Subject: Tote robots for our central medical store

We run the central store of a regional health service and buy by public tender. Staff push totes by hand between storage and packing. We need a small battery-driven robot that drives under a waiting tote, lifts it off its station and carries it away. We expect to take 200 a year.

A full tote weighs 30 kg and measures 600 × 400 mm. Its foot is 525 × 392 mm. Its ends slope, so it is at most 560 mm long within 30 mm of the foot. It waits with its foot 408 mm above the floor, on four level tines 60 mm wide and 48 mm deep at 96 mm centres. They join only at the far end, 50 mm past the tote. The station's posts stand 600 mm apart. Lifting may take 2 seconds.

The robot must follow the code labels on our floor, reach 1.5 m/s and turn on the spot in an 850 mm lane. The concrete is dry but dusty, with ramps up to 1 in 25 and humps and dips of 8 mm. Keep 20 mm clear underneath. It should work 4 hours on a charge and recharge itself, even from flat. Two people must be able to lift it, so 65 kg empty at most.

People share the lanes. It must meet ISO 3691-4, stop short of anyone in its path and trap no fingers at the lift. Its emergency stops must be in reach when its back is to a wall, and staff must be able to push it after a stop. Our fitters will change drives and batteries on site with hand tools.

The builder has a general engineering works with casting, moulding, machining, printing, sheet-metal, electronics and finishing suppliers, and the usual component catalogues.

## Design

**From the tender to load cases**

The design mass is 50 kg. My tally by group comes to 32.2 + 1.7 + 9.9 + 0.9 + 1.4 + 10.7 = 57 kg, so I size for 57 kg empty and 87 kg laden, or 853 N. The lift raises the tote and about 10.7 kg of its own moving parts: 40.7 × 9.81 = 400 N.

**1. Turning inside the lane**

Two driven wheels, 400 mm apart, stand at mid-length and turn the body by running against each other. The farthest point of the bumper is then 370 mm from the centre, which gives a 740 mm circle. With the drive axle 230 mm farther back, the nose alone would sweep a radius of 352 + 230 = 582 mm and miss the 850 mm lane.

**2. Keeping both drive wheels loaded on a poor floor**

Two wheels and four castors on a rigid frame would let a hump lift a drive wheel. Sprung drive wheels would press equally hard laden or empty. I choose load-sharing links:

- On each side, a bogie of 8 mm aluminium carries a drive wheel and a rear castor, 95 and 160 mm from its pivot when running forward. The wheel takes 160/255 = 63 % of the pivot's load.
- The front castors share a steel rocker, so the frame stands on three pivots.

With the mass centred over the wheel axis, the bogie pivots carry 205/300 = 68 % of the weight. Each drive wheel gets 853 × 0.68 / 2 × 0.63 = 183 N. The bogies rock 4° each way, which takes up 255 × tan 4° = 18 mm between wheel and castor. The rocker's 4° takes up 260 × tan 4° = 18 mm of twist; 3° would take up 14 mm, too little for one front castor on an 8 mm hump and the other in a dip. At 4° the castors still swing 1.8 mm clear of the floor plate.

**3. Wheel drives**

Each 150 mm wheel has a 0.64 N m, 3,000 rpm servo and a 10:1 right-angle reducer.

- Speed: 300 rpm × π × 0.15 m = 2.36 m/s, limited to 1.5 m/s.
- Force: 0.64 × 10 × 0.9 = 5.8 N m, or 154 N from both wheels.
- Need: 34 N for the ramp, 17 N for rolling at 2 % and 87 N to accelerate at 1 m/s², in all 138 N.

The peak of 17 N m stays under the reducer's 20 N m. Two 6004 bearings carry each wheel, whose middle lies only 3 mm outside the outer bearing's middle. The reducer therefore carries torque only.

**4. Passing through the tines**

Five upright fins are 12 mm thick at 96 mm pitch. Three run between the tines and two outside them, with 12 mm to each tine.

| Above floor | Lowered | Raised | Station |
|---|---|---|---|
| Deck top | 286 | 346 | tines' underside 360 |
| Fin tops | 364 | 424 | foot 408 |
| End horns, side guides | 392 | 452 | foot 408 |

A 60 mm stroke thus gives 16 mm under the foot when lowered and 16 mm over the tines when raised. The foot lies 10 mm on each outer fin, with 2 mm of play to each guide. Horns on the three inner fins hold it lengthwise.

**5. A lift that rests at its ends**

Four lead screws would need a belt to keep them in step. A central scissor would take the room of the battery and floor camera. One cross shaft with two 30 mm cranks gives the stroke in half a turn, with a dead centre at each end.

Torque is greatest at mid-stroke: 400 N × 0.03 m = 12 N m. A third servo through a 60:1 worm gives 0.64 × 60 × 0.55 = 21 N m, and the gearbox is rated at 30. Half a turn at 20 rpm takes 1.5 s. Rollers run in hardened slots. Four 16 mm shafts in long ball bushes guide the deck. The whole lift hangs from a 5 mm top plate and comes out as one unit.

**6. Fingers at the moving deck**

A skirt under the deck runs inside the shell's mouth with a 3 mm gap. At full height it still overlaps the mouth by nearly 8 mm, and by 3 mm at the notch that clears the nose's ultrasonic sensor.

**7. People in the lane**

A safety scanner in the nose has a 1.7 m field at 1.5 m/s, the top speed. From 2 m/s the emergency stop would need a friction of roughly 0.35 to 0.42, which dust may deny; over the same distance 1.5 m/s takes (1.5/2)² = 0.56 of that, at most 0.24. At 0.24 and the standing wheel loads, braking gives 2 × 183 × 0.24 / 87 = 1.0 m/s², or 1.1 m plus reaction; the load's shift toward the nose lengthens this. Slower steps use shorter fields, which a speed monitor must first confirm. The 1 m/s step has 0.8 m on the level, as 0.6 m would need more grip; on ramps it keeps 1.7 m. Its window lets it see about 51° to each side, so the bumper's switching edge guards the near corners. A second edge wraps the tail.

Both rear corners carry a stop button on a panel face turned 40° outward, clear of a wall behind. A spring-return button on one of them frees the wheel brakes for pushing.

**8. Energy, signals and cables**

- The battery holds 25.6 V × 25 Ah = 640 Wh. Charging stops at 95 %, which at 120 W lasts 5.1 h.
- Two tail contacts charge it. A third takes the dock's own 24 V and wakes a flat battery.
- A camera on the turning axis reads the floor codes.
- No cable follows the deck. Each wheel servo's two cables are clipped to the bogie and to the frame, and flex only in the loop between.

**9. Making 200 a year**

| Family | Process | What it asks of the shape |
|---|---|---|
| Frame, rocker: S235 steel | laser or saw, brake, weld | tabs and slots locate the frame plates; pivot holes reamed after welding |
| Bogies, trays, panels, deck: 5052 aluminium | laser, brake | open bends; threads or clinch nuts |
| Top plate, hangers, carriage bars: 6061 aluminium | laser or sawn, then milled | related seats in one set-up |
| Housings, hubs, axles, lift shaft | turned | bearing seats reached from an end |
| Cranks, roller tracks: C45 | milled | flat blanks; slots induction hardened |
| Fins, guides: acetal | routed | flat profiles, threads in the foot |
| Shell: ABS | thermoformed | 1° draft; wall varies from 2 to 5 mm, so only its outer face locates |
| Scanner bezel, light lenses | printed | no mould |
| Treads: polyurethane | moulded on the hub | groove and knurl |
| Charging block and contacts | milled acetal, turned brass | funnels that guide the dock's pins |

Bought: servos, reducers, castors, bearings, ball bushes, battery, drives, computer, safety devices, sensors and switching edges.

**10. Assembly and service**

1. Weld, ream and coat the frame. Fit the rocker and front castors.
2. Build each bogie complete on the bench, offer it up from below and push the common pivot shaft through.
3. Fit camera, battery box, bumper, scanner and its bezel.
4. Fit the power panel, tail panel and wired side trays.
5. Lower in the lift with both cranks in phase.
6. Fit battery and retainer, then the shell and its one plug.
7. Screw the finned deck to the four guide shafts.

For a battery, undo four deck screws and two retainer screws. For a drive, the shell comes off too, on four more screws.

**11. Check against the tender**

| Target | Verdict |
|---|---|
| 200 a year | Open: the processes suit about four a week, but each supplier's hours per robot have to be worked out; the shell tool and tread mould are the main tooling |
| 30 kg; tote and station fit | Met on paper: the lift needs 12 N m of its 21, and the comb keeps 12 mm beside the tines and at least 10.7 mm in height, above the deck screws' heads; laden trial to follow |
| 600 mm between posts | Met: 524 mm over the bumper |
| Lift in 2 s | Met: 1.5 s |
| Floor codes | Provided; reading in dust to be tested |
| 1.5 m/s; ramp 1 in 25 | Met: 1.5 m/s, the top speed, with ramps held to 1 m/s; 154 N from the motors against the 138 N needed. At a friction of 0.24 the wheels grip 2 × 183 × 0.24 = 88 N, which covers the 51 N of ramp and rolling but leaves only 37 / 87 = 0.4 m/s² to accelerate uphill |
| 850 mm lane | Met: 740 mm |
| 8 mm humps and dips | Met for one at a time: 8 mm against the bogies' 18 mm; met where one front castor is on a hump and the other in a dip, 16 mm against the rocker's 18 mm; missed where a drive wheel on a hump also tips the frame. It lifts its side by 8 × 0.63 = 5 mm, or about 0.9°, which with the front castors' 3.5° makes 4.4° against the rocker's 4°. The travel of rocker and bogies has to be worked out together for humps and dips under several wheels at once |
| 20 mm clear | Met: 23.5 mm under the castor forks; the limp static strap touches the floor by intent |
| 4 h | Not shown yet: 5.1 h when new, but the 120 W is an estimate, and a battery worn to 80 % of its capacity gives just over 4 h. The mean power of a working shift has to be worked out, then measured |
| Recharge from flat | Provided; needs the dock's 24 V and both stop buttons released |
| 65 kg | Met by tally: 57 kg, though 7 over the design mass |
| ISO 3691-4; stopping short | To be tested; down a 1 in 25 ramp the stop from 1.5 m/s at a friction of 0.24 would grow from 1.1 to about 1.8 m before reaction, so ramps are held to 1 m/s, for 1.8 / 1.5² = 0.8 m, with the 1.7 m field kept. The computer asks for that step; on a ramp that it misses, 1.8 m outruns the 1.7 m field, so stopping short is missed there. The safety controller has to hold ramps to 1 m/s without the computer, or the field has to grow within the scanner's 3 m, and the test must cover such a ramp |
| Fingers | Met at the skirt by geometry; missed at the station's tines, where the 16 mm gap above them closes as a tote is set down and the rising deck stops 14 mm below them. Stations need fixed screens at their sides and far end, and the robot a safety sensor that halts the lift when a hand comes in at the open end; their reach and cost are to be worked out, and the result tested |
| Stops in reach; pushing | Provided; push force to be tested |
| Site repair | Access provided; time to be tested |

Trade-offs I accept, save the first:

- The emergency stop still needs a friction of up to 0.24, and the grip of the store's dusty floor has to be measured. The model that follows still lacks the lift's hand sensor, a safe stop on a ramp that the computer misses and the travel for humps and dips under several wheels at once, and all three hold up its release.
- Reversing, station work and turning on the spot are held to 0.1 m/s, so a half turn takes π × 0.2 / 0.1 = 6.3 s.
- A 600 mm tote with straight ends does not fit between the horns, and a foot under 384 mm wide may miss an outer fin.
- One shaft holds both bogies, so both must be propped to change one.

design.py (build123d, millimetres) builds the pieces and their assembly, and ends with product, the parts list, where each made piece names the folder of its shop programs. Its other words: bodies: what moves as one, the first standing still; joins: how the copies of a body hold; joints: a tree, each at 0 in the pose drawn; flexible: thin and springy; stops: copies that meet at the end of a range; loops: pins that close a linkage; couples: gears, screws, belts and cables; rolls: how it runs on the floor; cables: drawn only; order: each copy with the way it comes from, and how far; show: about six seconds of the product at work; along: threaded on before the wire is fixed; carries: the load of its use; yearly: how many are made in a year; spec: the ratings, loads, sizes and flows of such a product; drives: what moves each axis; tools: tool points with their payload; unit: two parts of one bought reducer or screw. Part 1 of 4:

FILE: design.py
"""Tote-carrying floor robot: two driven wheels on bogies, four castors and a comb deck on a crank lift.

The nose points to -y, the wheel axis lies along x, and the origin is on the floor between the wheels.
"""
import functools
import math

from build123d import *


LOW = (Align.CENTER, Align.CENTER, Align.MIN)
HIGH = (Align.CENTER, Align.CENTER, Align.MAX)
SIDES = (1, -1)
CLEAR = {3: 3.4, 4: 4.5, 5: 5.5, 6: 6.6, 8: 9}  # clearance holes
PITCH = {3: 0.5, 4: 0.7, 5: 0.8, 6: 1, 8: 1.25}  # coarse threads
CORE = {3: 2.5, 4: 3.3, 5: 4.2, 6: 5, 8: 6.8}  # tap drills
CLINCH = {4: (5.4, 7.9, 2), 5: (6.4, 8.7, 2)}  # self-clinching nuts: hole, body and height
SUNK_D = 11.2  # countersink for ISO 10642 M5
LEAD = 0.5  # lead-in chamfer
EDGE_BREAK = 0.3  # on the cut edges of the large plates, both faces


def grid(a, b):
    return [(s * a, t * b) for s in SIDES for t in SIDES]


def diagonals(circle):
    return grid(circle / math.sqrt(8), circle / math.sqrt(8))


# Shell
WIDTH, LENGTH, WAIST_Z = 500, 650, 150  # plan at half height
END_R, CORNER_R = 600, 155
HEM_Z, ROOF_Z, SHOULDER_R, MOUTH_INSET = 29, 275, 22, 11  # the shoulder ends at the mouth, in which the deck's skirt runs
SKIN, THINNEST, THICKEST, DRAFT = 3, 2, 5, 1  # only the outer face is formed true; the wall comes out between these two
WINDOW_W, WINDOW_H, WINDOW_Z, WINDOW_R = 128, 52, 124, 4
SONAR_Z, SONAR_COLLAR = 197, 35
SONAR_D, SONAR_HOLE, SONAR_L = 18, 18.5, 34
LIGHT_TURN = 36  # a light faces this far round from the nose
LIGHT_TOP, LIGHT_BAR, LIGHT_FOOT = 235, 16, 139  # upper edge, height of the bar, lower end of the leg
LIGHT_KNEE, LIGHT_TOE, LIGHT_TIP, LIGHT_LEG = -76, -88, 80, 20  # places across the light's own face, and the leg's width
LIGHT_R, LIGHT_CROOK, LIGHT_PROUD = 5.5, 20, 1.3
LIGHT_LAP, LIGHT_PLAY, LIGHT_BACK, LED_T, BOND = 2, 0.5, 5.5, 2, 0.1  # the lens laps over the shell's outer face
BAY_W, BAY_Z, BAY_SIDE, BAY_ROOF_W = 280, 199, (-72, 40), 20  # notch round the control panel, in the tail and across each rear corner
FEET, FOOT_W, FOOT_L, FOOT_H, FOOT_HOLE = grid(230, 135), 27, 40, 20, 7  # wide slots let the shell be centred on the skirt
FOOT_WASHER_D, FOOT_WASHER_T = 15, 2  # DIN 7349, stiff enough to bridge the slot
LEAD_X, LEAD_Z, LEAD_SLOT = -86, 48, 10  # the safety edge's lead passes the hem behind the bumper

# Comb deck: the tote's foot lies 10 on each outer fin, with 2 of play to each guide
DECK_Z, DECK_T, DECK_INSET = 281, 5, 12
DECK_TOP = DECK_Z + DECK_T
GUIDE_X, GUIDE_Y = 158, 208
GUIDES = grid(GUIDE_X, GUIDE_Y)
FIN_T, FIN_H, FIN_PITCH = 12, 78, 96
MIDDLE_FIN_L, INNER_FIN_L, OUTER_FIN_L = 610, 594, 456
HORN_H, HORN_TOP, HORN_FOOT, HORN_R, FIN_BEVEL = 106, 10, 28, 8, 18
FIN_SCREWS, OUTER_FIN_SCREWS = (-255, -85, 85, 255), (-180, 0, 180)  # from below
FIN_THREAD, FIN_DRILL = 18, 22
WING_W, WING_T, WING_Y, WING_LAND, WING_SCREWS = 31, FIN_T, 120, 4, (7, 23)
WING_X = 2 * FIN_PITCH + FIN_T / 2
EYE_AT, EYE_HOLE = (-FIN_PITCH / 2, 40), 10  # the tote sensor looks up through the deck
SKIRT_INSET, SKIRT_T, SKIRT_Z, SKIRT_SEAM, SKIRT_NOTCH = 14, 2, 203, 0.5, (30, 5)  # raised, it still reaches 8 into the shell's mouth

# Bumper
BUMPER_Z, BUMPER_H, BUMPER_DEEP, BUMPER_TIP = 52, 26, 20, 8
BUMPER_R, BUMPER_SWEEP = 190, 56  # its ends flare off the shell's corners
STRIP_GAP, STRIP_T, STRIP_H = 4, 3, 24  # steel strip behind the rubber
TAB_TURNS, TAB_L, TAB_H, TAB_T, TAB_STEP, TAB_HOLE, TAB_THREAD = (-48, -6, 6, 48), 38, 26, 10, 12, 26, 10
NOTCH_W, NOTCH_Z = 16, 60  # the tabs pass the hem behind the bumper
TAIL_EDGE_Z, TAIL_SWEEP, TAIL_LEAD_X = 40, 62, -70  # a second switching edge guards the tail and both rear corners
TAIL_R, LIP_SWEEP = CORNER_R + STRIP_GAP, 50  # it follows the corners, on a lip of the floor plate

# Safety scanner in the nose window
SCANNER_Y, PLINTH_Z, SCANNER_NECK, SCANNER_HEAD, SCANNER_TOP = -270, 115, 40, 68, 155  # its head is a cone that widens upward
PLINTH_W, PLINTH_Y, PLINTH_R, LEDGE, LEDGE_Z = 104, -314, 150, 5, 102
SCANNER_W, SCANNER_Z, SCANNER_CAP, SCANNER_SCREWS = 80, 62, 5, grid(24, 24)
PILLAR_L, PILLAR_STUD, PILLAR_THREAD = 30, 6, 10  # hexagon pillars carry the scanner and its bezel
SOCKET_BLOCK, SOCKETS, M12_D, M12_GRIP, M12_L = (56, 24, 36), [(s * 15, 53) for s in SIDES], 15, 8, 42  # two M12 sockets behind it
WELL_WALL, WELL_FLOOR, WELL_GAP, WELL_PLAY = 3, 94, 2.5, 0.5
BEZEL_SCREWS, BEZEL_LUG_L, BEZEL_LUG_TOP = [(s * 59, z) for s in SIDES for z in (107, 121)], 34, 128  # two heads stand in the well, on a lug at each side of the plinth
WELL_W, WELL_TOP = WINDOW_W + 2, SCANNER_TOP + 4
BOSS_D, BOSS_PILOT, BOSS_DEEP, BOSSES = 9, 2.2, 9, [(s * 70, -282) for s in SIDES]

# Frame
FLOOR_Z, FLOOR_T, FLOOR_INSET = 28, 4, 7  # the hem would pass the floor plate even at the sheet's full gauge
FLOOR_TOP = FLOOR_Z + FLOOR_T
EARTH_Y, STRAP_W, STRAP_T, STRAP_L = 120, 20, 2, 70  # static strap
SPINE_X, BOGIE_SLOT, WHEEL_NOTCH_Y, CASTOR_HOLES, CAMERA_HOLE, FLOOR_WINDOW = 88, 497, 80, (122, 124), 64, (96, 80)
TENON, TENON_PLAY, WALL_TENON_Y, RIB_TENON_X, RIB_TENON, RIB_TENON_Z = 20, 0.2, 125, 35, 10, 105  # tabs and slots locate the frame's plates
WALL_X, WALL_T, WALL_L, WALL_FLANGE, WALL_ARCH = 172, 3, 350, 28, 40
WALL_NOSE_Y, WALL_NOSE_Z, WALL_CHIN_Z = -279, 166, 94  # its nose holds a grommet well ahead of the carriage bar
WALL_WINDOW, WALL_WINDOW_Y, WALL_WINDOW_Z = (134, 50), 85, 221
WALL_SCREW_X, WALL_SCREWS = 190, (-140, 0, 140)
GROMMETS, GROMMET_HOLE, EDGING_L = [(-252, 140), (124, 105)], 40, 50
RIB_Y, RIB_T, RIB_TOP, RIB_FOOT, RIB_SCREWS, RIB_SCREW_Z = 150, 3, 112, 136, (-22, 22), 98
CREST_W, CREST_TOP = 262, 154  # the nose rib rises between the carriage bars
TOP_Z, TOP_T, TOP_W, TOP_INSET = 267, 5, 400, 40
HAND_W, HAND_L, HAND_Y, HAND_R = 192, 54, 232, 20  # hand holes to the shell's plug and the fuses
PLUG_BAY, BOARD_BAY = (88, -120, 72, 84), (-45, 105, 130, 42)  # middle and size of those to the battery plug and the board
TOP_TOP = TOP_Z + TOP_T

# Castors
CASTOR_X, REAR_CASTOR_X, CASTOR_Y, CASTOR_H, CASTOR_D, CASTOR_W, CASTOR_TRAIL = 130, 114, 230, 90, 65, 22, 25
CASTOR_PLATE, CASTOR_SHEET, CASTOR_RACE, CASTOR_HUB, CASTOR_BOLTS = 60, 2, 40, 25, grid(24, 24)

# Rocker: it shares the nose's load between the front castors, so that the frame stands on three pivots, and takes up 18 mm of twist in the floor
ROCKER_Z, ROCKER_SWING, ROCKER_W, ROCKER_T, ROCKER_BEND = 47, 4, 64, 6, 8
ROCKER_HUB_L, ROCKER_HUB_H, PILLAR_HOLE = 80, 18, 11  # its ends are sawn at 45 degrees
PIN_D, PIN_BITE, PIN_END, PIN_TIP, PIN_BUSH_D, PIN_BUSH_L, PIN_BUSH_FLANGE = 10, 2, 8, 2, 12, 15, 18
CRADLE_X, CRADLE_T, CRADLE_PLAY, CRADLE_RELIEF = 63, 4, 0.5, 2  # its bends are relieved, so that the arms stop on the straight sides

# Bogies: each shares its pivot's load between a drive wheel (63 %) and a rear castor, and follows the floor by 11 mm each way
PIVOT_Y, PIVOT_Z, ROCK = 95, 53, 4
BOGIE_X, BOGIE_T, BOGIE_BEND, BOGIE_R, BOGIE_HEAD, BEAM_H = 170, 8, 12, 6, 74, 42
BEAM_KNEE, BEAM_END, BEAM_END_Z, SEAT_ROOT, SEAT_W = 150, 200, 60, 165, 66  # the beam rises over the castor's swing
PIVOT_D, PIVOT_PLAY, PIVOT_END, BUSH_D, BUSH_L, BUSH_FLANGE, BUSH_T = 16, 0.04, 10, 18, 12, 24, 1
BOSS_SEAT, BOSS_SPIGOT, BOSS_BARREL, BOSS_L, BOSS_FLANGE, BOSS_FLANGE_T, BOSS_SCREWS = 24, 9, 26, 50, 46, 8, diagonals(36)
TUBE_D, TUBE_WALL, TUBE_L = 20, 1.5, 2 * (BOGIE_X - BOGIE_T - BOSS_L - BUSH_T) - 0.6
KEEPER_W, KEEPER_L, KEEPER_T, KEEPER_BITE, KEEPER_SCREWS = 20, 36, 3, 3, (-10, 10)

# Servo with brake and encoder: 60 flange, 50 pilot, 70 bolt circle, 14 shaft
SERVO_W, SERVO_PILOT, SERVO_BOLTS, SERVO_SHAFT, SERVO_SHAFT_L, SERVO_FLANGE = 60, 50, diagonals(70), 14, 30, 7
STATOR_L, BRAKE_L, ENCODER_L, SERVO_PLUGS, SERVO_PLUG_Y, SERVO_PLUG_L = 56, 26, 18, (48, 68), 36, 24
SERVO_NM, SERVO_PEAK_NM, SERVO_RPM = 0.64, 1.9, 3000

# Drive modules
TRACK, WHEEL_D, WHEEL_W, HUB_D, CROWN = 400, 150, 40, 134, 0.5
AXLE_Z = WHEEL_D / 2
HUB_DISH, HUB_WEB, HUB_BOSS, HUB_BOSS_L, HUB_HOLES, HUB_HOLE, HUB_CIRCLE = 122, 8, 40, 16, 6, 22, 82
BEARING_BORE, BEARING_D, BEARING_W, BEARING_LIP, SPACER_D, SPACER_L = 20, 42, 12, 37, 25, 9  # 6004
BEARING_SEAT, JOURNAL = BEARING_D - 0.02, BEARING_BORE + 0.01  # 42 N7 and 20 k5
HUB_GROOVE, HUB_GROOVE_W, WASHER_D, WASHER_T = 131, 6, 23, 4  # the tread's key, and a DIN 6340 washer
PILOT_D, SPIGOT_L, HOUSING_FLANGE, HOUSING_FLANGE_T, HOUSING_D, HOUSING_LIP = 50, 6, 72, 8, 49, 2.5
HOUSING_BORE_L = 2 * BEARING_W + SPACER_L
BORE_GROOVE, BORE_GROOVE_W = 44.5, 1.85  # DIN 472 42
REDUCER_W, REDUCER_NECK, REDUCER_CIRCLE, REDUCER_RATIO, REDUCER_YIELD = 66, 71, 61, 10, 0.9
REDUCER_X = BOGIE_X - BOGIE_T - REDUCER_W / 2
STUB_D, STUB_L, COLLAR_L, AXLE_THREAD = 16, 50, 5, 18
AXLE_L = 2 * (BEARING_W + SPACER_L) + HUB_WEB + HUB_BOSS_L - 0.5
KEYS = {5: (3, 2.3), 6: (3.5, 2.8)}  # DIN 6885 width: depth in shaft and hub
STUB_KEY, STUB_KEY_AT, WHEEL_KEY, WHEEL_KEY_AT = (5, 25), -36, (6, 20), 53

# A wheel servo's motor cable and encoder cable: each is clipped to the bogie and to the nose rib, and flexes only in the loop between
SERVO_CABLES, ARM_CLIPS_Y, RIB_CLIPS_X, CLIP_Z, LOOP_Z = (7, 5), (-72, -105), (112, 100), 146, 159
CLIP_W, CLIP_T, CLIP_SCREW, CLIP_END = 10, 1.2, 8, 13  # nylon P-clip: its screw and its end, from the cable's side
ARM_T, ARM_ROOT, ARM_FOOT, ARM_BACK, ARM_KNEE, ARM_HEAD, ARM_TIP, ARM_W = 3, 30, 88, 110, -45, -64, -123, 16

# Lift
SHAFT_Z, THROW = 190, 30
HANGER_X, HANGER_T, HANGER_W, HANGER_DROP, HANGER_R, HANGER_SCREWS = 111, 16, 70, 42, 12, (-15, 15)
HANGER_DOWELS, DOWEL_D, DOWEL_L, DOWEL_DEEP, WORM_PILOT_L = (-27, 27), 6, 12, 7.5, 3
HANGER_THREAD, HANGER_SINK_D, HANGER_SINK, SENSOR_THROW, SENSOR_D = 14, 11, 6.5, 32, 8
WORM_W, WORM_L, WORM_DROP, WORM_NECK, WORM_BOLTS, WORM_RATIO, WORM_YIELD, WORM_NM = 64, 80, 35, 48, grid(23, 23), 60, 0.55, 30
WORM_X = HANGER_X - WORM_W / 2
CRANK_X, CRANK_T, CRANK_BORE, CRANK_HUB, CRANK_TIP, CRANK_KEY = 131, 16, 15, 17, 9, (5, 12)
WORM_BORE, WORM_PILOT, WORM_KEY = 20, 37, (6, 32)  # hollow output 20 H7
LIFT_BORE, LIFT_BEARING_D, LIFT_BEARING_W, HANGER_LIP = 17, 35, 10, 31  # 6003, on 17 k6 and in 35 H7
FIXED_PLAY, FLOAT, SMALL_LEAD = 0.2, 1, 0.3  # the right outer ring is shut in by the gearbox's pilot; the left one floats
SHAFT_GROOVE, SHAFT_GROOVE_W = 16.2, 1.1  # DIN 471 17
ROLLER_D, ROLLER_W, ROLLER_GAP, ROLLER_STUD, ROLLER_THREAD = 16, 11, 0.6, 6, 8  # cam follower KR16: its plain shank sits in 6 H7
BAR_Z, BAR_W, BAR_H, BAR_L, BAR_SEAT, BAR_SEAT_D = 127, 20, 15, 444, 2, 16.1
BAR_TOP = BAR_Z + BAR_H
SLIDE_L, SLIDE_H, SLIDE_T, SLOT_L, SLOT_W, SLIDE_SCREWS, SLIDE_THREAD = 124, 40, 12, 64, 16.3, (-52, 52), 12
SLIDE_X = CRANK_X + CRANK_T + 2 + SLIDE_T / 2
SLOT_Y = SHAFT_Z - THROW + (ROLLER_D - SLOT_W) / 2 - BAR_TOP
ROD_D, ROD_THREAD, ROD_L = 16, 15, DECK_Z - BAR_TOP + BAR_SEAT
BALL_BUSH_D, BALL_BUSH_L, BALL_BUSH_FLANGE, BALL_BUSH_T, BALL_BUSH_SINK, BALL_BUSH_BOLTS = 28, 70, 48, 6, 4.1, diagonals(38)  # LMF16L
BUFFERS, BUFFER_D, BUFFER_H = grid(85, 35), 20, 7
EYE_D, EYE_L = 12, 45

# Battery
BATTERY_Y, BATTERY_W, BATTERY_L, BATTERY_PLAY, OUTLET_Z = -120, 150, 125, 2, 250
BOX_T, BOX_H, BOX_SCREWS = 1.5, 45, grid(58, 46)
PAD_W, PAD_L, PAD_T, PAD_SQUEEZE = 60, 50, 6, 2
BOX_LIP, BOX_FLARE = 10, 30  # its walls end in a lead-in, 5 wide
BATTERY_Z = FLOOR_TOP + BOX_T + PAD_T - PAD_SQUEEZE
BATTERY_H = TOP_TOP - BATTERY_Z
RETAINER_W, RETAINER_L, RETAINER_SCREWS = 50, 160, (-71, 71)

# Trays and power panel
SHEET_T, SHEET_R = 3, 4  # aluminium sheet and its inside bend radius
TRAY_X = WALL_X + WALL_T
TRAY_L, TRAY_TOP, TRAY_FOOT, SHELF_Z, SHELF_L, SHELF_W = 344, 260, 171, 160, 140, 55
TRAY_SCREWS = [(s * 162, z) for s in SIDES for z in (181, 250)]
UNIT_Z, UNIT_H, EAR_T = 229, 60, 3
DRIVES_Y, DRIVE_L, DRIVE_T, DRIVE_EARS = (-102, 0, 102), 76, 40, 43  # left wheel, right wheel, lift
COMPUTER_Y, COMPUTER_L, COMPUTER_T, COMPUTER_EARS = -85, 108, 38, 60
RADIO_Y, RADIO_L, RADIO_T, RADIO_EARS = 65, 68, 24, 40
PANEL_Y, PANEL_W, PANEL_FOOT, PANEL_TOP, TONGUE_W, TONGUE_L = RIB_Y + RIB_T, 270, 88, 236, 60, 26
STEM_W, STEM_Z, TONGUE_SCREWS, TONGUE_Y = 68, 140, (-18, 18), RIB_Y - 13
RAIL_Z, RAIL_L, RAIL_W, RAIL_H, RAIL_SCREWS = 185, 266, 35, 7.5, (-120, 120)  # EN 60715 top-hat rail
RAIL_Y = PANEL_Y + SHEET_T + RAIL_H
MODULE_H, MODULE_T, MODULE_NOSE = 90, 44, 62
MONITOR, CONTROLLER, SMALL_FUSE, FUSE, CHARGE_FUSE, REGULATOR, CONVERTER, BLOCK = 22.5, 45, 8, 26, 18, 35, 52, 36  # widths on the rail
CONTROLLER_X, SMALL_FUSE_X, FUSE_X, CHARGE_FUSE_X, REGULATOR_X, CONVERTER_X, BLOCK_X = -83, -55, -37, -14, 14, 59, 104
MONITOR_X = CONTROLLER_X - (CONTROLLER + MONITOR) / 2  # it plugs into the controller's side
CONTROLLER_H, CONTROLLER_T, CONTROLLER_ROWS = 100, 115, (184, 200, 238, 270)
BOARD_X, BOARD_L, BOARD_W, BOARD_T, BOARD_HOLES, BOARD_LIFT = -62, 130, 70, 1.6, grid(60, 30), 10
BOARD_PLUG_Y, BOARD_PLUG_H = 27, 7  # two rows of JST sockets: VH for the supply, PH for the bus, XH for lights and sensors
BOARD_PLUGS = {"left light": (-45, 1), "sonar": (-32, 1), "right light": (-19, 1), "lift high": (0, 1), "tote": (14, 1),
               "computer": (-45, -1), "supply": (-23, -1), "lift low": (0, -1), "relay": (13, -1), "ring": (28, -1), "drives": (43, -1)}
HOLDERS, HOLDER_W, HOLDER_H = [(-94, -48), (-94, 45), (90.5, -48), (90.5, 90)], 34, 21  # the harness hangs under the top plate
BEZEL_HOLDER, NOSE_HOLDER, RIB_HOLDER = (-258, 146), (36, 134), (50, 98)  # three more, on the bezel's side and on both ribs
COUPLER_Y, COUPLER_W, COUPLER_L, COUPLER_GRIP = -270, 20, 30, 12  # one keyed plug for all that the shell carries

# Floor camera and charging port
CAMERA_Z, CAMERA_W, CAMERA_H, LENS_D, LENS_Z, CAMERA_SCREWS = 123, 36, 32, 22, 100, [(-13, -13), (13, 13)]
PERCH_W, PERCH_LEG, PERCH_FOOT, PERCH_END, PERCH_SCREW_X, PERCH_SCREWS = 40, -40, -66, 32, -57, (-11, 11)
RING_D, RING_BORE, RING_SCREWS, RING_DROP = 62, 26, (-25, 25), 20
PORT_W, PORT_H, PORT_DEEP, PORT_Z, PORT_SCREWS, PORT_THREAD = 128, 60, 20, 88, grid(56, 22), 12
CONTACTS_X, CONTACT_D, CONTACT_T, CONTACT_STUD, FUNNEL_D, FUNNEL_LEAD, FUNNEL_DEEP = (-36, 0, 36), 18, 4, 19, 22, 6, 13  # plus, pilot, minus
CONTACT_SEAT, CONTACT_SHANK, CONTACT_SHANK_L = 8, 8.1, 4.5  # pressed in, so that it stands still while its nuts are tightened

# Tail panel: it stands on the frame and carries the controls and the charging port
TAIL_Y, TAIL_FOOT, TAIL_TOP, TAIL_STEM, TAIL_FLANGE = 300, 41, 194, 120, 36
TAIL_SCREWS, TAIL_WINDOW, TAIL_WINDOW_Z = [(s * 48, 273) for s in SIDES], (96, 40), 81
CHEEK_TURN, CHEEK_OUT, CHEEK_END = 40, 142, 42  # a cheek faces out across each rear corner, clear of a dock or wall behind the tail
CHEEK_FOOT_W, CHEEK_FLANGE, CHEEK_SCREW = 28, 30, 20
BUTTON_Z, STOP_AT, PUSH_AT, ISOLATOR_X = 160, 12, -22, 94  # each cheek has a stop button and a push button: start on the left, brake release on the right
PANEL_HOLE, PANEL_KEY, PANEL_KEYWAY = 22.3, 3.2, 24.1  # IEC 60947-5-1, with its notch against turning
ISOLATOR_W, ISOLATOR_DEEP, ISOLATOR_PLATE, ISOLATOR_PLATE_T, ISOLATOR_HOLE, ISOLATOR_SCREWS = 58, 75, 64, 4, 12, grid(24, 24)
SPINDLE_D, SPINDLE_DEEP, SPINDLE_CAM, SPINDLE_SQUARE, SPINDLE_GRIP, KNOB_Z = 9, 10, 30, 6, 10, ISOLATOR_PLATE_T + 1


# ---- Outlines that several pieces share

END_Y = END_R - LENGTH / 2  # centre of the nose's arc
CORNER_X = WIDTH / 2 - CORNER_R
BLEND = math.degrees(math.asin(CORNER_X / (END_R - CORNER_R)))  # where the end arc meets the corner
CORNER_Y = (END_R - CORNER_R) * math.cos(math.radians(BLEND)) - END_Y


def on_nose(turn, out=0.0):
    """The point of the plan whose normal is turned so far from the nose toward +x, standing out from the waist."""
    s, c = math.sin(math.radians(turn)), math.cos(math.radians(turn))
    if abs(turn) <= BLEND:
        return (END_R + out) * s, END_Y - (END_R + out) * c
    return math.copysign(CORNER_X, turn) + (CORNER_R + out) * s, -CORNER_Y - (CORNER_R + out) * c


def nose_line(sweep, out):
    """Three arcs round the nose."""
    turns = (-sweep, -BLEND, BLEND, sweep)
    return [Edge.make_three_point_arc(on_nose(a, out), on_nose((a + b) / 2, out), on_nose(b, out)) for a, b in zip(turns, turns[1:])]


def plan(out):
    """The body's outline from above."""
    nose = nose_line(90, out)
    sides = [Edge.make_line((s * (WIDTH / 2 + out), -CORNER_Y), (s * (WIDTH / 2 + out), CORNER_Y)) for s in SIDES]
    return Face(Wire(nose + sides + [arc.rotate(Axis.Z, 180) for arc in nose]))


def lean(z):
    """How far the drafted wall stands out from the waist at this height."""
    return (WAIST_Z - z) * math.tan(math.radians(DRAFT))


@functools.cache
def hull(depth, bottom=HEM_Z - 5):
    """The solid that lies so deep under the shell's outer face."""
    with BuildPart() as body:
        extrude(Pos(0, 0, bottom) * plan(lean(bottom) - depth), ROOF_Z - depth - bottom, dir=(0, 0, 1), taper=DRAFT)
        fillet(body.edges().group_by(Axis.Z)[-1], SHOULDER_R - depth)
    return body.part


def light_face(side):
    """The plane from which a light is seen square on, well outside the shell."""
    turn = math.radians(LIGHT_TURN)
    x, y = on_nose(LIGHT_TURN, 10)
    return Plane((side * x, y, 0), (math.cos(turn), side * math.sin(turn), 0), (side * math.sin(turn), -math.cos(turn), 0))


def light_outline(side, grow=0.0):
    """The L of a light: a level bar round the corner, blended into a leg that leans toward the window."""
    under = LIGHT_TOP - LIGHT_BAR
    crook = LIGHT_KNEE + LIGHT_LEG + (LIGHT_TOE - LIGHT_KNEE) * LIGHT_BAR / (LIGHT_TOP - LIGHT_FOOT)
    corners = [(LIGHT_TOE, LIGHT_FOOT), (LIGHT_TOE + LIGHT_LEG, LIGHT_FOOT), (crook, under), (LIGHT_TIP - 3, under), (LIGHT_TIP, LIGHT_TOP), (LIGHT_KNEE, LIGHT_TOP)]
    with BuildSketch(mode=Mode.PRIVATE) as outline:
        Polygon(*[(side * u, v) for u, v in corners][::side], align=None)
        blend, *others = outline.vertices().sort_by_distance((side * crook, under))
        fillet(others, LIGHT_R)
        fillet(outline.vertices().sort_by_distance(blend)[0], LIGHT_CROOK)
        if grow:
            offset(amount=grow)
    return outline.sketch.face()


def light_prism(side, grow=0.0):
    return Solid.extrude(light_face(side) * light_outline(side, grow), light_face(side).z_dir * -70)


def on_wall(x, z, end):
    """The shell's outer face at the nose (end -1) or the tail (1), with z along its level normal."""
    turn = math.asin(x / (END_R + lean(z)))
    px, py = on_nose(math.degrees(turn), lean(z))
    return Plane((px, -end * py, z), (-end * math.cos(turn), math.sin(turn), 0), (math.sin(turn), end * math.cos(turn), 0))


def cheek(side, along=0.0, z=0.0):
    """A place on the outer face of a cheek of the tail panel, so far along it toward the flank; its y points up."""
    way = Vector(0, 1).rotate(Axis.Z, -side * CHEEK_TURN)
    return Plane(Vector(side * CORNER_X, CORNER_Y, z) + way * CHEEK_OUT, (-way.Y, way.X, 0), way).location * Pos(-side * along, 0)


def tapped(d, depth=None, drill=None):
    """A tapped hole at the current locations: the thread at its major diameter, then the rest of the drilled core."""
    Hole(d / 2, depth)
    if drill:
        Hole(CORE[d] / 2, drill)


def keyway(bore, width):
    """A DIN 6885 keyway through a hub on the z axis, toward +y."""
    Box(width, bore / 2 + KEYS[width][1], 200, align=(Align.CENTER, Align.MIN, Align.CENTER), mode=Mode.SUBTRACT)


def key_seat(d, key, z):
    """A closed DIN 6885 keyway in a shaft on the z axis, toward +y."""
    width, length = key
    with BuildSketch(Plane((0, d / 2 - KEYS[width][0], z), (0, 0, 1), (0, 1, 0)), mode=Mode.PRIVATE) as seat:
        SlotOverall(length, width)
    return Solid.extrude(seat.sketch.face(), (0, d, 0))


def rims(shape, *radii):
    return shape.edges().filter_by(GeomType.CIRCLE).filter_by(lambda e: any(abs(e.radius - r) < 0.001 for r in radii))


def folded(line, t, r):
    """The edge of a sheet that follows this middle line through bends of inside radius r."""
    points = [Vector(p) for p in line]
    ways = [(b - a).normalized() for a, b in zip(points, points[1:])]
    lefts = [Vector(-w.Y, w.X) * (t / 2) for w in ways]
    shifts = [lefts[0], *((a + b) / (1 + u.dot(v)) for a, b, u, v in zip(lefts, lefts[1:], ways, ways[1:])), lefts[-1]]
    turns = [0, *(a.cross(b).Z for a, b in zip(ways, ways[1:])), 0]
    corners = [(p + n * side, turn * side) for side in (-1, 1) for p, n, turn in list(zip(points, shifts, turns))[::-side]]
    with BuildSketch(mode=Mode.PRIVATE) as edge:
        Polygon(*[p for p, _ in corners], align=None)
        for p, turn in corners:
            if turn:
                fillet(edge.vertices().sort_by_distance(p)[0], r if turn > 0 else r + t)
    return edge.sketch.face()


# ---- Shell and lights

def bay_outline(start=-BAY_W / 2, end=BAY_W / 2):
    with BuildSketch(mode=Mode.PRIVATE) as bay, Locations(((start + end) / 2, BAY_Z)):
        RectangleRounded(abs(end - start), BAY_Z - HEM_Z + 5, WINDOW_R, align=(Align.CENTER, Align.MAX))
    return bay.sketch.face()


def corner_bay(side):
    """The notch's end, as seen on a cheek of the tail panel."""
    return bay_outline(*[-side * along for along in BAY_SIDE])


def notch(face, turn):
    """The notch in the hem for a bumper tab, as seen on this plane."""
    across = face.to_local_coords(Vector(on_bumper(turn, 0 if abs(turn) < BLEND else -11))).X
    with BuildSketch(mode=Mode.PRIVATE) as outline, Locations((across, NOTCH_Z)):
        RectangleRounded(NOTCH_W, NOTCH_Z - HEM_Z + 5, WINDOW_R, align=(Align.CENTER, Align.MAX))
    return outline.sketch.face()


NOSE_FACE = Plane.XZ.offset(LENGTH / 2 + 5)
NOTCHES = list(zip((light_face(-1), NOSE_FACE, NOSE_FACE, light_face(1)), TAB_TURNS))


def make_shell():
    """One ABS sheet drawn into a hollow tool, then routed."""
    with BuildPart() as shell:
        add(hull(0, HEM_Z))
        add(hull(SKIN), mode=Mode.SUBTRACT)
        extrude(plan(-MOUTH_INSET), DECK_Z, dir=(0, 0, 1), mode=Mode.SUBTRACT)
        with BuildSketch(NOSE_FACE):
            with Locations((0, WINDOW_Z)):
                RectangleRounded(WINDOW_W, WINDOW_H, WINDOW_R)
            with Locations((0, SONAR_Z)):
                Circle(SONAR_HOLE / 2)
            with Locations((LEAD_X, HEM_Z)):
                SlotCenterToCenter(2 * (LEAD_Z - HEM_Z), LEAD_SLOT, rotation=90)
        extrude(amount=-20, mode=Mode.SUBTRACT)
        extrude(Plane.XZ * bay_outline(), LENGTH, dir=(0, 1, 0), mode=Mode.SUBTRACT)
        for side in SIDES:
            add(light_prism(side, -LIGHT_LAP), mode=Mode.SUBTRACT)
            extrude(cheek(side) * corner_bay(side), BAY_ROOF_W, both=True, mode=Mode.SUBTRACT)
        for face, turn in NOTCHES:
            extrude(face * notch(face, turn), 40, dir=-face.z_dir, mode=Mode.SUBTRACT)
    return shell.part


FOOT_BACK = WIDTH / 2 + lean(FLOOR_TOP + FOOT_H) - SKIN - BOND - FEET[0][0]


def foot_slot():
    """The foot lies wherever the wall's inner face comes out; over the thinnest and the thickest wall alike, its screw keeps 1 of float each way."""
    with BuildSketch(mode=Mode.PRIVATE) as slot, Locations(((THINNEST + THICKEST) / 2 - SKIN, 0)):
        SlotCenterToCenter(THICKEST - THINNEST, FOOT_HOLE)
    return slot.sketch.face()


def make_shell_foot():
    """Bonded inside the hem."""
    with BuildPart() as foot:
        with Locations((FOOT_BACK, 0)):
            Box(FOOT_W, FOOT_L, FOOT_H, align=(Align.MAX, Align.CENTER, Align.MIN))
        extrude(foot_slot(), FOOT_H, dir=(0, 0, 1), mode=Mode.SUBTRACT)
    return foot.part


def make_bay_roof():
    """Bonded under the routed edge of the tail's notch, it stiffens that edge, reaches over the tail panel and keeps fingers from the deck's skirt."""
    with BuildPart() as roof:
        with BuildSketch():
            add(plan(lean(BAY_Z)))
            add(plan(-BAY_ROOF_W), mode=Mode.SUBTRACT)
            end = [(cheek(1, BAY_SIDE[1] - WINDOW_R) * Pos(0, 0, out)).position for out in (-BAY_ROOF_W, CORNER_R)]
            Polygon(*[(p.X, p.Y) for p in end], *[(-p.X, p.Y) for p in end[::-1]], align=None, mode=Mode.INTERSECT)
        extrude(amount=SKIN, dir=(0, 0, 1))
    return roof.part


@functools.cache
def diffuser():
    """An opal lens that fills the shell's slot; its rim is bonded to the outer face, whatever the wall's thickness."""
    with BuildPart() as lens:
        add((light_prism(1) & hull(-LIGHT_PROUD)) - hull(-BOND))
        add((light_prism(1, -LIGHT_LAP - LIGHT_PLAY) & hull(-LIGHT_PROUD / 2)) - hull(LIGHT_BACK))
    return lens.part


def make_right_diffuser():
    return diffuser()


def make_left_diffuser():
    with BuildPart() as lens:
        add(mirror(diffuser(), Plane.YZ, mode=Mode.PRIVATE))
    return lens.part


@functools.cache
def led_strip():
    """A flexible LED strip stuck to the back of a diffuser."""
    with BuildPart() as strip:
        add((light_prism(1, -2 * LIGHT_LAP) & hull(LIGHT_BACK + BOND)) - hull(LIGHT_BACK + LED_T))
    return strip.part


def make_right_led_strip():
    return led_strip()


def make_left_led_strip():
    with BuildPart() as strip:
        add(mirror(led_strip(), Plane.YZ, mode=Mode.PRIVATE))
    return strip.part


def scanner_outline(play, tail):
    """The scanner's body from above: round in front, and square behind."""
    with BuildSketch(mode=Mode.PRIVATE) as outline:
        Circle(SCANNER_W / 2 + play)
        Rectangle(SCANNER_W + 2 * play, tail, align=(Align.CENTER, Align.MIN))
    return outline.sketch.face()


CRADLE_HALF = ROCKER_W / 2 + BUSH_T + CRADLE_PLAY  # the rocker lies between the nose rib and the cradle's front
NOSE_RIB_Y, CRADLE_Y = CRADLE_HALF - CASTOR_Y, -CRADLE_HALF - CRADLE_T - CASTOR_Y  # their front faces
WELL_BACK = NOSE_RIB_Y - PILLAR_L


def make_scanner_bezel():
    """The well behind the nose window. It drops over the plugged scanner and is screwed to pillars on the nose rib; its stepped plinth is open at the back."""
    floor, front = WELL_FLOOR, -LENGTH / 2
    with BuildPart() as bezel:
        with Locations((0, WELL_BACK, floor)):
            Box(WELL_W + 2 * WELL_WALL, WELL_BACK - front, WELL_TOP - floor, align=(Align.CENTER, Align.MAX, Align.MIN))
        with Locations(*[(x, y, floor) for x, y in BOSSES]):
            Cylinder(BOSS_D / 2, WELL_TOP - floor, align=LOW)
        with Locations(*[(x, y, WELL_TOP) for x, y in BOSSES]):
            Hole(BOSS_PILOT / 2, BOSS_DEEP)
        with Locations((0, WELL_BACK - WELL_WALL, floor + WELL_WALL)):
            Box(WELL_W, WELL_BACK - front, WELL_TOP - floor, align=(Align.CENTER, Align.MAX, Align.MIN), mode=Mode.SUBTRACT)
        for out, top in ((0, PLINTH_Z), (LEDGE, LEDGE_Z)):
            with BuildSketch(Plane.XY.offset(floor)):
                with Locations((0, WELL_BACK)):
                    Rectangle(PLINTH_W + 2 * out, WELL_BACK - front, align=(Align.CENTER, Align.MAX))
                with Locations((0, PLINTH_Y + PLINTH_R)):
                    Circle(PLINTH_R + out, mode=Mode.INTERSECT)
            extrude(amount=top - floor)
        with Locations(*[(s * (WELL_W + PLINTH_W) / 4, WELL_BACK, floor) for s in SIDES]):
            Box((WELL_W - PLINTH_W) / 2, BEZEL_LUG_L, BEZEL_LUG_TOP - floor, align=(Align.CENTER, Align.MAX, Align.MIN))
        with Locations((0, END_Y, 0)):
            Cylinder(END_R - SKIN - WELL_GAP, ROOF_Z, align=LOW, mode=Mode.INTERSECT)
        with Locations(Plane.XZ.offset(BEZEL_LUG_L - WELL_BACK)), Locations(*BEZEL_SCREWS):
            Hole(CLEAR[4] / 2, BEZEL_LUG_L)
        extrude(Pos(0, SCANNER_Y) * scanner_outline(WELL_PLAY, SCANNER_W), PLINTH_Z + 2 * WELL_PLAY, dir=(0, 0, 1), mode=Mode.SUBTRACT)
    return bezel.part


def make_bezel_roof():
    """Shuts the well once the scanner is in."""
    with BuildPart() as roof:
        with BuildSketch():
            with Locations((0, WELL_BACK)):
                Rectangle(2 * BOSSES[0][0] + BOSS_D + 3, LENGTH / 4, align=(Align.CENTER, Align.MAX))
            with Locations((0, END_Y)):
                Circle(END_R - SKIN - WELL_GAP, mode=Mode.INTERSECT)
        extrude(amount=WELL_WALL)
        with Locations(*BOSSES):
            Hole(CLEAR[3] / 2)
    return roof.part


# ---- Comb deck

FINS = [(0, FIN_SCREWS)] + [(s * FIN_PITCH, FIN_SCREWS) for s in SIDES] + [(2 * s * FIN_PITCH, OUTER_FIN_SCREWS) for s in SIDES]
COMB_SCREWS = [(x, y) for x, ys in FINS for y in ys] + [(s * (WING_X + u), t * WING_Y) for s in SIDES for t in SIDES for u in WING_SCREWS]


def make_deck_plate():
    with BuildPart() as deck:
        extrude(plan(-DECK_INSET), DECK_T, dir=(0, 0, 1))
        with Locations(*GUIDES):
            Hole(CLEAR[6] / 2)
        with Locations(Vector(EYE_AT), -Vector(EYE_AT)):  # the comb fits either way round
            Hole(EYE_HOLE / 2)
        with Locations(*[Location((x, y, 0), (180, 0, 0)) for x, y in COMB_SCREWS]):
            CounterSinkHole(CLEAR[5] / 2, SUNK_D / 2, counter_sink_angle=90)
    return deck.part


def make_deck_skirt():
    """Two of these, rolled and welded under the deck's rim, shut the gap to the shell over the whole stroke."""
    with BuildPart() as skirt:
        with BuildSketch(Plane.XY.offset(SKIRT_Z)):
            add(plan(-SKIRT_INSET))
            add(plan(-SKIRT_INSET - SKIRT_T), mode=Mode.SUBTRACT)
            with Locations((0, -SKIRT_SEAM / 2)):
                Rectangle(WIDTH, LENGTH, align=(Align.CENTER, Align.MAX), mode=Mode.INTERSECT)
        extrude(amount=DECK_Z - SKIRT_Z, dir=(0, 0, 1))
        with Locations((0, 0, SKIRT_Z)):
            Box(SKIRT_NOTCH[0], LENGTH, SKIRT_NOTCH[1], align=LOW, mode=Mode.SUBTRACT)  # clears the sonar
    return skirt.part


def fin(half, screws):
    """A fin lying flat, its foot along x, from half of its side view."""
    with BuildPart() as blade:
        with BuildSketch() as view:
            Polygon(*half, *[(-x, y) for x, y in half[::-1]], align=None)
            fillet(view.vertices().filter_by(lambda v: v.Y > 1 and abs(v.X) < half[0][0] - 1 and abs(v.Y - FIN_H) < 0.1), HORN_R)
        extrude(amount=FIN_T)
        with Locations(Plane.XZ), Locations(*[(x, FIN_T / 2) for x in screws]):
            tapped(5, FIN_THREAD, FIN_DRILL)
    return blade.part


def horned(length):
    end = length / 2
    return [(end, 0), (end, HORN_H), (end - HORN_TOP, HORN_H), (end - HORN_FOOT, FIN_H)]


def make_middle_fin():
    return fin(horned(MIDDLE_FIN_L), FIN_SCREWS)


def make_inner_fin():
    return fin(horned(INNER_FIN_L), FIN_SCREWS)


def make_outer_fin():
    end = OUTER_FIN_L / 2
    return fin([(end, 0), (end, FIN_H - FIN_BEVEL), (end - FIN_BEVEL, FIN_H)], OUTER_FIN_SCREWS)


def make_side_guide():
    """Stands against an outer fin; its sloping top steers the tote onto the comb."""
    with BuildPart() as guide:
        with BuildSketch():
            Polygon((0, 0), (WING_W, 0), (WING_W, HORN_H), (WING_W - WING_LAND, HORN_H), (0, FIN_H), align=None)
        extrude(amount=WING_T)
        with Locations(Plane.XZ), Locations(*[(x, WING_T / 2) for x in WING_SCREWS]):
            tapped(5, FIN_THREAD, FIN_DRILL)
    return guide.part


# ---- Bumper

def on_bumper(turn, out=0.0, corner_r=BUMPER_R):
    """The point of a strip's inner face whose normal is turned so far from the nose, standing out from it."""
    if abs(turn) <= BLEND:
        return on_nose(turn, STRIP_GAP + out)
    x, y = on_nose(math.copysign(BLEND, turn), STRIP_GAP - corner_r)
    return x + (corner_r + out) * math.sin(math.radians(turn)), y - (corner_r + out) * math.cos(math.radians(turn))


def bumper_arcs(reach, out, corner_r):
    turns = (-reach, -BLEND, BLEND, reach)
    return [Edge.make_three_point_arc(*[on_bumper(turn, out, corner_r) for turn in (a, (a + b) / 2, b)]) for a, b in zip(turns, turns[1:])]


def bumper_band(reach, corner_r):
    ends = [Edge.make_line(on_bumper(s * reach, 0, corner_r), on_bumper(s * reach, STRIP_T, corner_r)) for s in SIDES]
    return Face(Wire(bumper_arcs(reach, 0, corner_r) + bumper_arcs(reach, STRIP_T, corner_r) + ends))


def tab_place(turn):
    return Pos(*on_bumper(turn, -0.1), FLOOR_TOP) * Rot(0, 0, turn + 90) * Rot(90, 0, 0) * Pos(0, 0, -TAB_T / 2)


def lead_turn(x):
    return math.degrees(math.asin(x / (END_R + STRIP_GAP)))


STRIP_SWEEP, TAIL_STRIP_SWEEP = BUMPER_SWEEP - 1, TAIL_SWEEP - 1
TAB_SCREWS = [tuple((tab_place(turn) * Pos(TAB_HOLE, 0, TAB_T / 2)).position)[:2] for turn in TAB_TURNS]


def edge_strip(reach, corner_r, z, lead_x, lead_z):
    """The rolled steel strip behind a switching edge, with a hole for its lead."""
    with BuildPart() as strip:
        extrude(Pos(0, 0, z - STRIP_H / 2) * bumper_band(reach, corner_r), STRIP_H, dir=(0, 0, 1))
        with Locations(Pos(*on_bumper(lead_turn(lead_x)), lead_z) * Rot(0, 0, lead_turn(lead_x)) * Rot(90, 0, 0)):
            Cylinder(LEAD_SLOT / 2 - 1, 4 * STRIP_T, mode=Mode.SUBTRACT)
    return strip.part


def make_bumper_strip():
    """Welded to the ends of four tabs."""
    return edge_strip(STRIP_SWEEP, BUMPER_R, BUMPER_Z, LEAD_X, LEAD_Z)


def make_tail_strip():
    """Welded along the floor plate's lip."""
    return edge_strip(TAIL_STRIP_SWEEP, TAIL_R, TAIL_EDGE_Z, -TAIL_LEAD_X, TAIL_EDGE_Z)


def make_bumper_tab():
    """Stands on edge on the floor plate and reaches out through the hem."""
    with BuildPart() as tab:
        with BuildSketch():
            Polygon((TAB_STEP, 0), (TAB_L, 0), (TAB_L, TAB_H - TAB_STEP), (TAB_L - TAB_STEP, TAB_H), (0, TAB_H), (0, TAB_STEP), (TAB_STEP, TAB_STEP), align=None)
        extrude(amount=TAB_T)
        with Locations(Plane.XZ), Locations((TAB_HOLE, TAB_T / 2)):
            tapped(5, TAB_THREAD, TAB_THREAD + 4)
    return tab.part


def switching_edge(reach, corner_r):
    """A rubber switching edge with round ends, bonded to its strip."""
    turn, r = math.radians(-reach), BUMPER_H / 2
    start = Plane((*on_bumper(-reach, STRIP_T, corner_r), 0), (math.sin(turn), -math.cos(turn), 0), (-math.cos(turn), -math.sin(turn), 0))
    with BuildPart() as edge:
        with BuildSketch(start):
            with Locations((BUMPER_DEEP - r, 0)):
                Circle(r)
            Rectangle(BUMPER_DEEP - r, BUMPER_H, align=(Align.MIN, Align.CENTER))
            split(bisect_by=Plane.YZ)
        sweep(path=Wire(bumper_arcs(reach, STRIP_T, corner_r)))
        ends = edge.faces().filter_by(GeomType.PLANE).filter_by(Axis.Z, reverse=True)
        fillet([e for f in ends for e in f.edges() if e.geom_type == GeomType.CIRCLE or abs(e.center().Z) > 1], BUMPER_TIP)
    return edge.part


def make_safety_edge():
    return switching_edge(BUMPER_SWEEP, BUMPER_R)


def make_tail_edge():
    return switching_edge(TAIL_SWEEP, TAIL_R)


# ---- Frame: a steel weldment of floor plate, two walls, two ribs and the rocker's cradle, tabbed into each other

BOX_BOLTS = [(x, y + BATTERY_Y) for x, y in BOX_SCREWS]
PERCH_BOLTS = [(PERCH_SCREW_X, y) for y in PERCH_SCREWS]
SCANNER_BOLTS = [(x, y + SCANNER_Y) for x, y in SCANNER_SCREWS]
FLOOR_THREADS = {4: BOX_BOLTS + PERCH_BOLTS + [(0, EARTH_Y)], 5: FEET}
CHEEK_BOLTS = [tuple((cheek(s, CHEEK_END - CHEEK_FOOT_W / 2) * Pos(0, 0, -CHEEK_SCREW)).position)[:2] for s in SIDES]
RIBS_Y = (RIB_Y, NOSE_RIB_Y)  # their front faces
KEEPER_Y = PIVOT_Y + PIVOT_D / 2 - KEEPER_BITE + KEEPER_W / 2 + 0.2
KEEPER_BOLTS = [(KEEPER_Y, PIVOT_Z + z) for z in KEEPER_SCREWS]
# A bogie's stops: with the wheel up its bearing housing meets the wall's arch, and with the wheel down its beam meets the rear rib.
AXLE_UP = Vector(PIVOT_Y, PIVOT_Z) + Vector(-PIVOT_Y, AXLE_Z - PIVOT_Z).rotate(Axis.Z, -ROCK)
RIB_ARCH = PIVOT_Z + BEAM_H / 2 / math.cos(math.radians(ROCK)) + (RIB_Y + RIB_T - PIVOT_Y) * math.tan(math.radians(ROCK))

def make_floor_plate():
    """Each bogie comes up from below through a long slot."""
    with BuildPart() as floor:
        with BuildSketch():
            add(plan(STRIP_GAP))
            Rectangle(2 * on_nose(LIP_SWEEP)[0], LENGTH, align=(Align.CENTER, Align.MIN), mode=Mode.INTERSECT)  # the lip for the tail strip
            add(plan(-FLOOR_INSET))
            with Locations(*[(s * (SPINE_X + WALL_X) / 2, -CASTOR_Y) for s in SIDES]):
                RectangleRounded(WALL_X - SPINE_X, BOGIE_SLOT, 4, align=(Align.CENTER, Align.MIN), mode=Mode.SUBTRACT)
            with Locations(*[(s * TRACK / 2, 0) for s in SIDES]):
                Rectangle(WIDTH - TRACK, 2 * WHEEL_NOTCH_Y, mode=Mode.SUBTRACT)
            for x, y, d in zip((CASTOR_X, REAR_CASTOR_X), (-CASTOR_Y, CASTOR_Y), CASTOR_HOLES):
                with Locations(*[(s * x, y) for s in SIDES]):
                    Circle(d / 2, mode=Mode.SUBTRACT)
            with Locations(*[(s * RIB_TENON_X, CRADLE_Y + CRADLE_T / 2) for s in SIDES]):
                Rectangle(TENON + TENON_PLAY, CRADLE_T + 2 * TENON_PLAY, mode=Mode.SUBTRACT)
            with Locations(*grid(WALL_X, WALL_TENON_Y)):
                Rectangle(2 * WALL_T + TENON_PLAY, TENON + TENON_PLAY, mode=Mode.SUBTRACT)
            with Locations(*[(s * RIB_TENON_X, y + RIB_T / 2) for s in SIDES for y in RIBS_Y]):
                Rectangle(TENON + TENON_PLAY, RIB_T + TENON_PLAY, mode=Mode.SUBTRACT)
            Circle(CAMERA_HOLE / 2, mode=Mode.SUBTRACT)
            with Locations((0, BATTERY_Y)):
                RectangleRounded(*FLOOR_WINDOW, 12, mode=Mode.SUBTRACT)
        extrude(amount=FLOOR_T, dir=(0, 0, 1))
        with Locations(*TAIL_SCREWS, *CHEEK_BOLTS, *TAB_SCREWS):
            Hole(CLEAR[5] / 2)
        with Locations(*SCANNER_BOLTS):
            Hole(CLEAR[4] / 2)
        for d, points in FLOOR_THREADS.items():
            with Locations(*points):
                tapped(d)
    return floor.part


@functools.cache
def make_right_wall():
    """Carries the bogies' pivot shaft, and the top plate on its flange; its nose takes the end of the nose rib."""
    mid, top, root = WALL_T / 2, TOP_Z - WALL_T / 2, -WALL_L / 2
    with BuildPart() as wall:
        extrude(Plane.XZ * folded([(mid, FLOOR_TOP), (mid, top), (WALL_FLANGE, top)], WALL_T, WALL_T), WALL_L / 2, both=True)
        with BuildSketch(Plane.YZ) as nose:
            Polygon((root, FLOOR_TOP), (root, WALL_NOSE_Z), (WALL_NOSE_Y, WALL_NOSE_Z), (WALL_NOSE_Y, WALL_CHIN_Z), (NOSE_RIB_Y, WALL_CHIN_Z), align=None)
            fillet(nose.vertices().group_by(Axis.X)[0], GROMMET_HOLE / 2)
            with Locations(*[(s * WALL_TENON_Y, FLOOR_TOP) for s in SIDES]):
                Rectangle(TENON, 2 * FLOOR_T)
        extrude(amount=WALL_T)
        fillet(wall.edges().filter_by(Axis.X).sort_by_distance((mid, root, WALL_NOSE_Z))[0], GROMMET_HOLE / 2)
        with BuildSketch(Plane.YZ):
            with Locations((AXLE_UP.X, 0)):
                SlotOverall(2 * AXLE_UP.Y + HOUSING_FLANGE, 2 * WALL_ARCH, rotation=90)
            with Locations((PIVOT_Y, PIVOT_Z)):
                Circle(PIVOT_D / 2)  # 16 H8, reamed in line after welding
            with Locations(*[(y + RIB_T / 2, RIB_TENON_Z) for y in RIBS_Y]):
                Rectangle(RIB_T + TENON_PLAY, RIB_TENON + TENON_PLAY)
            with Locations(*GROMMETS):
                Circle(GROMMET_HOLE / 2)
            with Locations(*[(s * WALL_WINDOW_Y, WALL_WINDOW_Z) for s in SIDES]):
                RectangleRounded(*WALL_WINDOW, 8)
            with Locations(*TRAY_SCREWS):
                Circle(CLINCH[5][0] / 2)
        extrude(amount=WALL_T, mode=Mode.SUBTRACT)
        with Locations(Plane.YZ.offset(WALL_T)), Locations(*KEEPER_BOLTS):
            tapped(5, WALL_T)
        with Locations(*[(WALL_SCREW_X - WALL_X, y, TOP_Z) for y in WALL_SCREWS]):
            Hole(CLINCH[5][0] / 2, WALL_T)
    return wall.part


def make_left_wall():
    with BuildPart() as wall:
        add(mirror(make_right_wall(), Plane.YZ, mode=Mode.PRIVATE))
    return wall.part


def rib_outline():
    """A rib ties the walls to the floor plate's spine, and arches over the bogies or the castors."""
    with BuildSketch(mode=Mode.PRIVATE) as outline:
        with Locations((0, RIB_TOP)):
            Rectangle(2 * WALL_X, RIB_TOP - RIB_ARCH, align=(Align.CENTER, Align.MAX))
            Rectangle(RIB_FOOT, RIB_TOP - FLOOR_TOP, align=(Align.CENTER, Align.MAX))
        fillet(outline.vertices().sort_by_distance((0, RIB_ARCH))[:2], 12)
        with Locations(*[(s * RIB_TENON_X, FLOOR_TOP) for s in SIDES]):
            Rectangle(TENON, 2 * FLOOR_T)
        with Locations((0, RIB_TENON_Z)):
            Rectangle(2 * (WALL_X + WALL_T), RIB_TENON)
    return outline.sketch.face()


def make_cross_rib():
    """Stops the bogies, and carries the power panel."""
    with BuildPart() as rib:
        extrude(rib_outline(), RIB_T, dir=(0, 0, 1))
        with Locations(*[(x, RIB_SCREW_Z) for x in RIB_SCREWS]):
            Hole(CLINCH[5][0] / 2)
    return rib.part


CREST_THREADS = BEZEL_SCREWS + [(s * (x + way * (d / 2 + CLIP_SCREW)), CLIP_Z) for s in SIDES for d, x, way in zip(SERVO_CABLES, RIB_CLIPS_X, SIDES)]


def make_nose_rib():
    """Takes the rocker's pin; its crest carries the scanner's bezel and the clips of the servo cables."""
    with BuildPart() as rib:
        with BuildSketch():
            add(rib_outline())
            with Locations((0, CREST_TOP)):
                RectangleRounded(CREST_W, CREST_TOP - RIB_SCREW_Z, 6, align=(Align.CENTER, Align.MAX))
        extrude(amount=RIB_T, dir=(0, 0, 1))
        with Locations((0, ROCKER_Z)):
            Hole(PIN_D / 2)  # 10 H8, reamed in line with the cradle after welding
        with Locations(*CREST_THREADS):
            tapped(4)
    return rib.part


# The rocker's stops: the underside of an arm meets the cradle's side.
ARM_HEEL = Vector(ROCKER_HUB_L / 2 + ROCKER_T * math.sqrt(2), 0).rotate(Axis.Z, -ROCKER_SWING)
CRADLE_TOP = ROCKER_Z + ARM_HEEL.Y + (CRADLE_X - ARM_HEEL.X) * math.tan(math.radians(45 - ROCKER_SWING))
PIN_KEEPER_X = PIN_D / 2 - PIN_BITE + KEEPER_L / 2 + 0.2
PIN_KEEPER_BOLTS = [(PIN_KEEPER_X + x, ROCKER_Z) for x in KEEPER_SCREWS]


def make_rocker_cradle():
    """A hoop on edge, welded to the floor plate and the nose rib; its front carries the other end of the rocker's pin."""
    x, y = CRADLE_X + CRADLE_T / 2, CRADLE_Y + CRADLE_T / 2
    with BuildPart() as cradle:
        extrude(Pos(0, 0, FLOOR_TOP) * folded([(-x, NOSE_RIB_Y), (-x, y), (x, y), (x, NOSE_RIB_Y)], CRADLE_T, CRADLE_T), CRADLE_TOP - FLOOR_TOP, dir=(0, 0, 1))
        with Locations(*[(s * RIB_TENON_X, y, FLOOR_TOP) for s in SIDES]):
            Box(TENON, CRADLE_T, FLOOR_T, align=HIGH)
        with Locations(*[(s * x, y, CRADLE_TOP) for s in SIDES]):
            Box(5 * CRADLE_T, 5 * CRADLE_T, CRADLE_RELIEF, align=HIGH, mode=Mode.SUBTRACT)
        with Locations(Plane.XZ.offset(-CRADLE_Y)):
            with Locations((0, ROCKER_Z)):
                Hole(PIN_D / 2, CRADLE_T)
            with Locations(*PIN_KEEPER_BOLTS):
                tapped(5, CRADLE_T)
    return cradle.part


# ---- Rocker: a weldment of hub and two arms, with its origin on the pin's axis

PILLAR_HOLES = [(x, y + CASTOR_Y) for x, y in SCANNER_BOLTS if y > CRADLE_Y]
ARM_BOLTS = [(CASTOR_X + x, y) for x, y in CASTOR_BOLTS]


def make_rocker_hub():
    """A flanged bush is pressed into each end of its bore; the scanner's rear pillars pass through it with room to rock."""
    half, rise = ROCKER_HUB_L / 2, ROCKER_HUB_H / 2
    with BuildPart() as hub:
        with BuildSketch(Plane.XZ):
            Polygon((rise - half, -rise), (half - rise, -rise), (half + rise, rise), (-half - rise, rise), align=None)
            Circle(PIN_BUSH_D / 2, mode=Mode.SUBTRACT)  # 12 H7, reamed after welding
        extrude(amount=ROCKER_W / 2, both=True)
        chamfer(rims(hub, PIN_BUSH_D / 2), LEAD)
        with Locations(*PILLAR_HOLES):
            Hole(PILLAR_HOLE / 2)
    return hub.part


def make_rocker_arm():
    """Laps the hub's sloping end, and rises over the castor's swing to its seat."""
    root, foot = ROCKER_HUB_L / 2 + ROCKER_T / math.sqrt(2), ROCKER_T / math.sqrt(8) - ROCKER_HUB_H / 2
    seat = CASTOR_H + ROCKER_T / 2 - ROCKER_Z
    with BuildPart() as arm:
        extrude(Plane.XZ * folded([(root + foot, foot), (root + seat, seat), (CASTOR_X + ROCKER_W / 2, seat)], ROCKER_T, ROCKER_BEND), ROCKER_W / 2, both=True)
        with Locations(*ARM_BOLTS):
            tapped(6)
    return arm.part


PIN_HALF = (2 * CRADLE_HALF + RIB_T + CRADLE_T + PIN_TIP + PIN_END) / 2


def make_rocker_pin():
    return kept_pin(PIN_D, PIN_HALF, PIN_END, PIN_BITE)


# ---- Bogies

SEAT_BOLTS = [(REAR_CASTOR_X + x, CASTOR_Y + y) for x, y in CASTOR_BOLTS]
REDUCER_BOLTS = [(y, AXLE_Z + z) for y, z in diagonals(REDUCER_CIRCLE)]
BOSS_BOLTS = [(PIVOT_Y + y, PIVOT_Z + z) for y, z in BOSS_SCREWS]
BOGIE_BORES = [(0, AXLE_Z, PILOT_D), (PIVOT_Y, PIVOT_Z, BOSS_SEAT)]


@functools.cache
def make_right_bogie():
    """A beam with the drive module in its head, and a seat for the rear castor bent in at its end."""
    mid, seat, half = BOGIE_X - BOGIE_T / 2, CASTOR_H + BOGIE_T / 2, SEAT_W / 2
    foot, back, head = PIVOT_Z - BEAM_H / 2, PIVOT_Z + BEAM_H / 2, BOGIE_HEAD / 2
    tip, end = REAR_CASTOR_X - half, CASTOR_Y + half
    with BuildPart() as bogie:
        with BuildSketch(Plane.YZ.offset(BOGIE_X)) as web:
            Polygon((-head, foot), (BEAM_KNEE, foot), (BEAM_END, BEAM_END_Z), (end, BEAM_END_Z), (end, back), (PIVOT_Y - BOSS_FLANGE / 2, back),
                    (head, AXLE_Z + head), (-head, AXLE_Z + head), align=None)
            fillet(web.vertices().filter_by(lambda v: v.X < CASTOR_Y), BOGIE_R)
        extrude(amount=-BOGIE_T)
        extrude(Plane.XZ.offset(-SEAT_ROOT) * folded([(mid, back), (mid, seat), (tip, seat)], BOGIE_T, BOGIE_BEND), end - SEAT_ROOT, dir=(0, 1, 0))
        chamfer(bogie.edges().filter_by(Axis.Z).sort_by_distance((tip, SEAT_ROOT, seat))[0], CASTOR_Y - half - SEAT_ROOT)
        with Locations(Plane.YZ.offset(BOGIE_X)):
            for y, z, d in BOGIE_BORES:
                with Locations((y, z)):
                    Hole(d / 2, BOGIE_T)
            with Locations(*REDUCER_BOLTS):
                Hole(CLEAR[5] / 2, BOGIE_T)
            with Locations(*BOSS_BOLTS):
                tapped(5, BOGIE_T)
        chamfer(rims(bogie, PILOT_D / 2, BOSS_SEAT / 2).filter_by(lambda rim: rim.is_closed).group_by(Axis.X)[0], LEAD)
        with Locations(*[(x, y, CASTOR_H + BOGIE_T) for x, y in SEAT_BOLTS]):
            tapped(6, BOGIE_T)
    return bogie.part
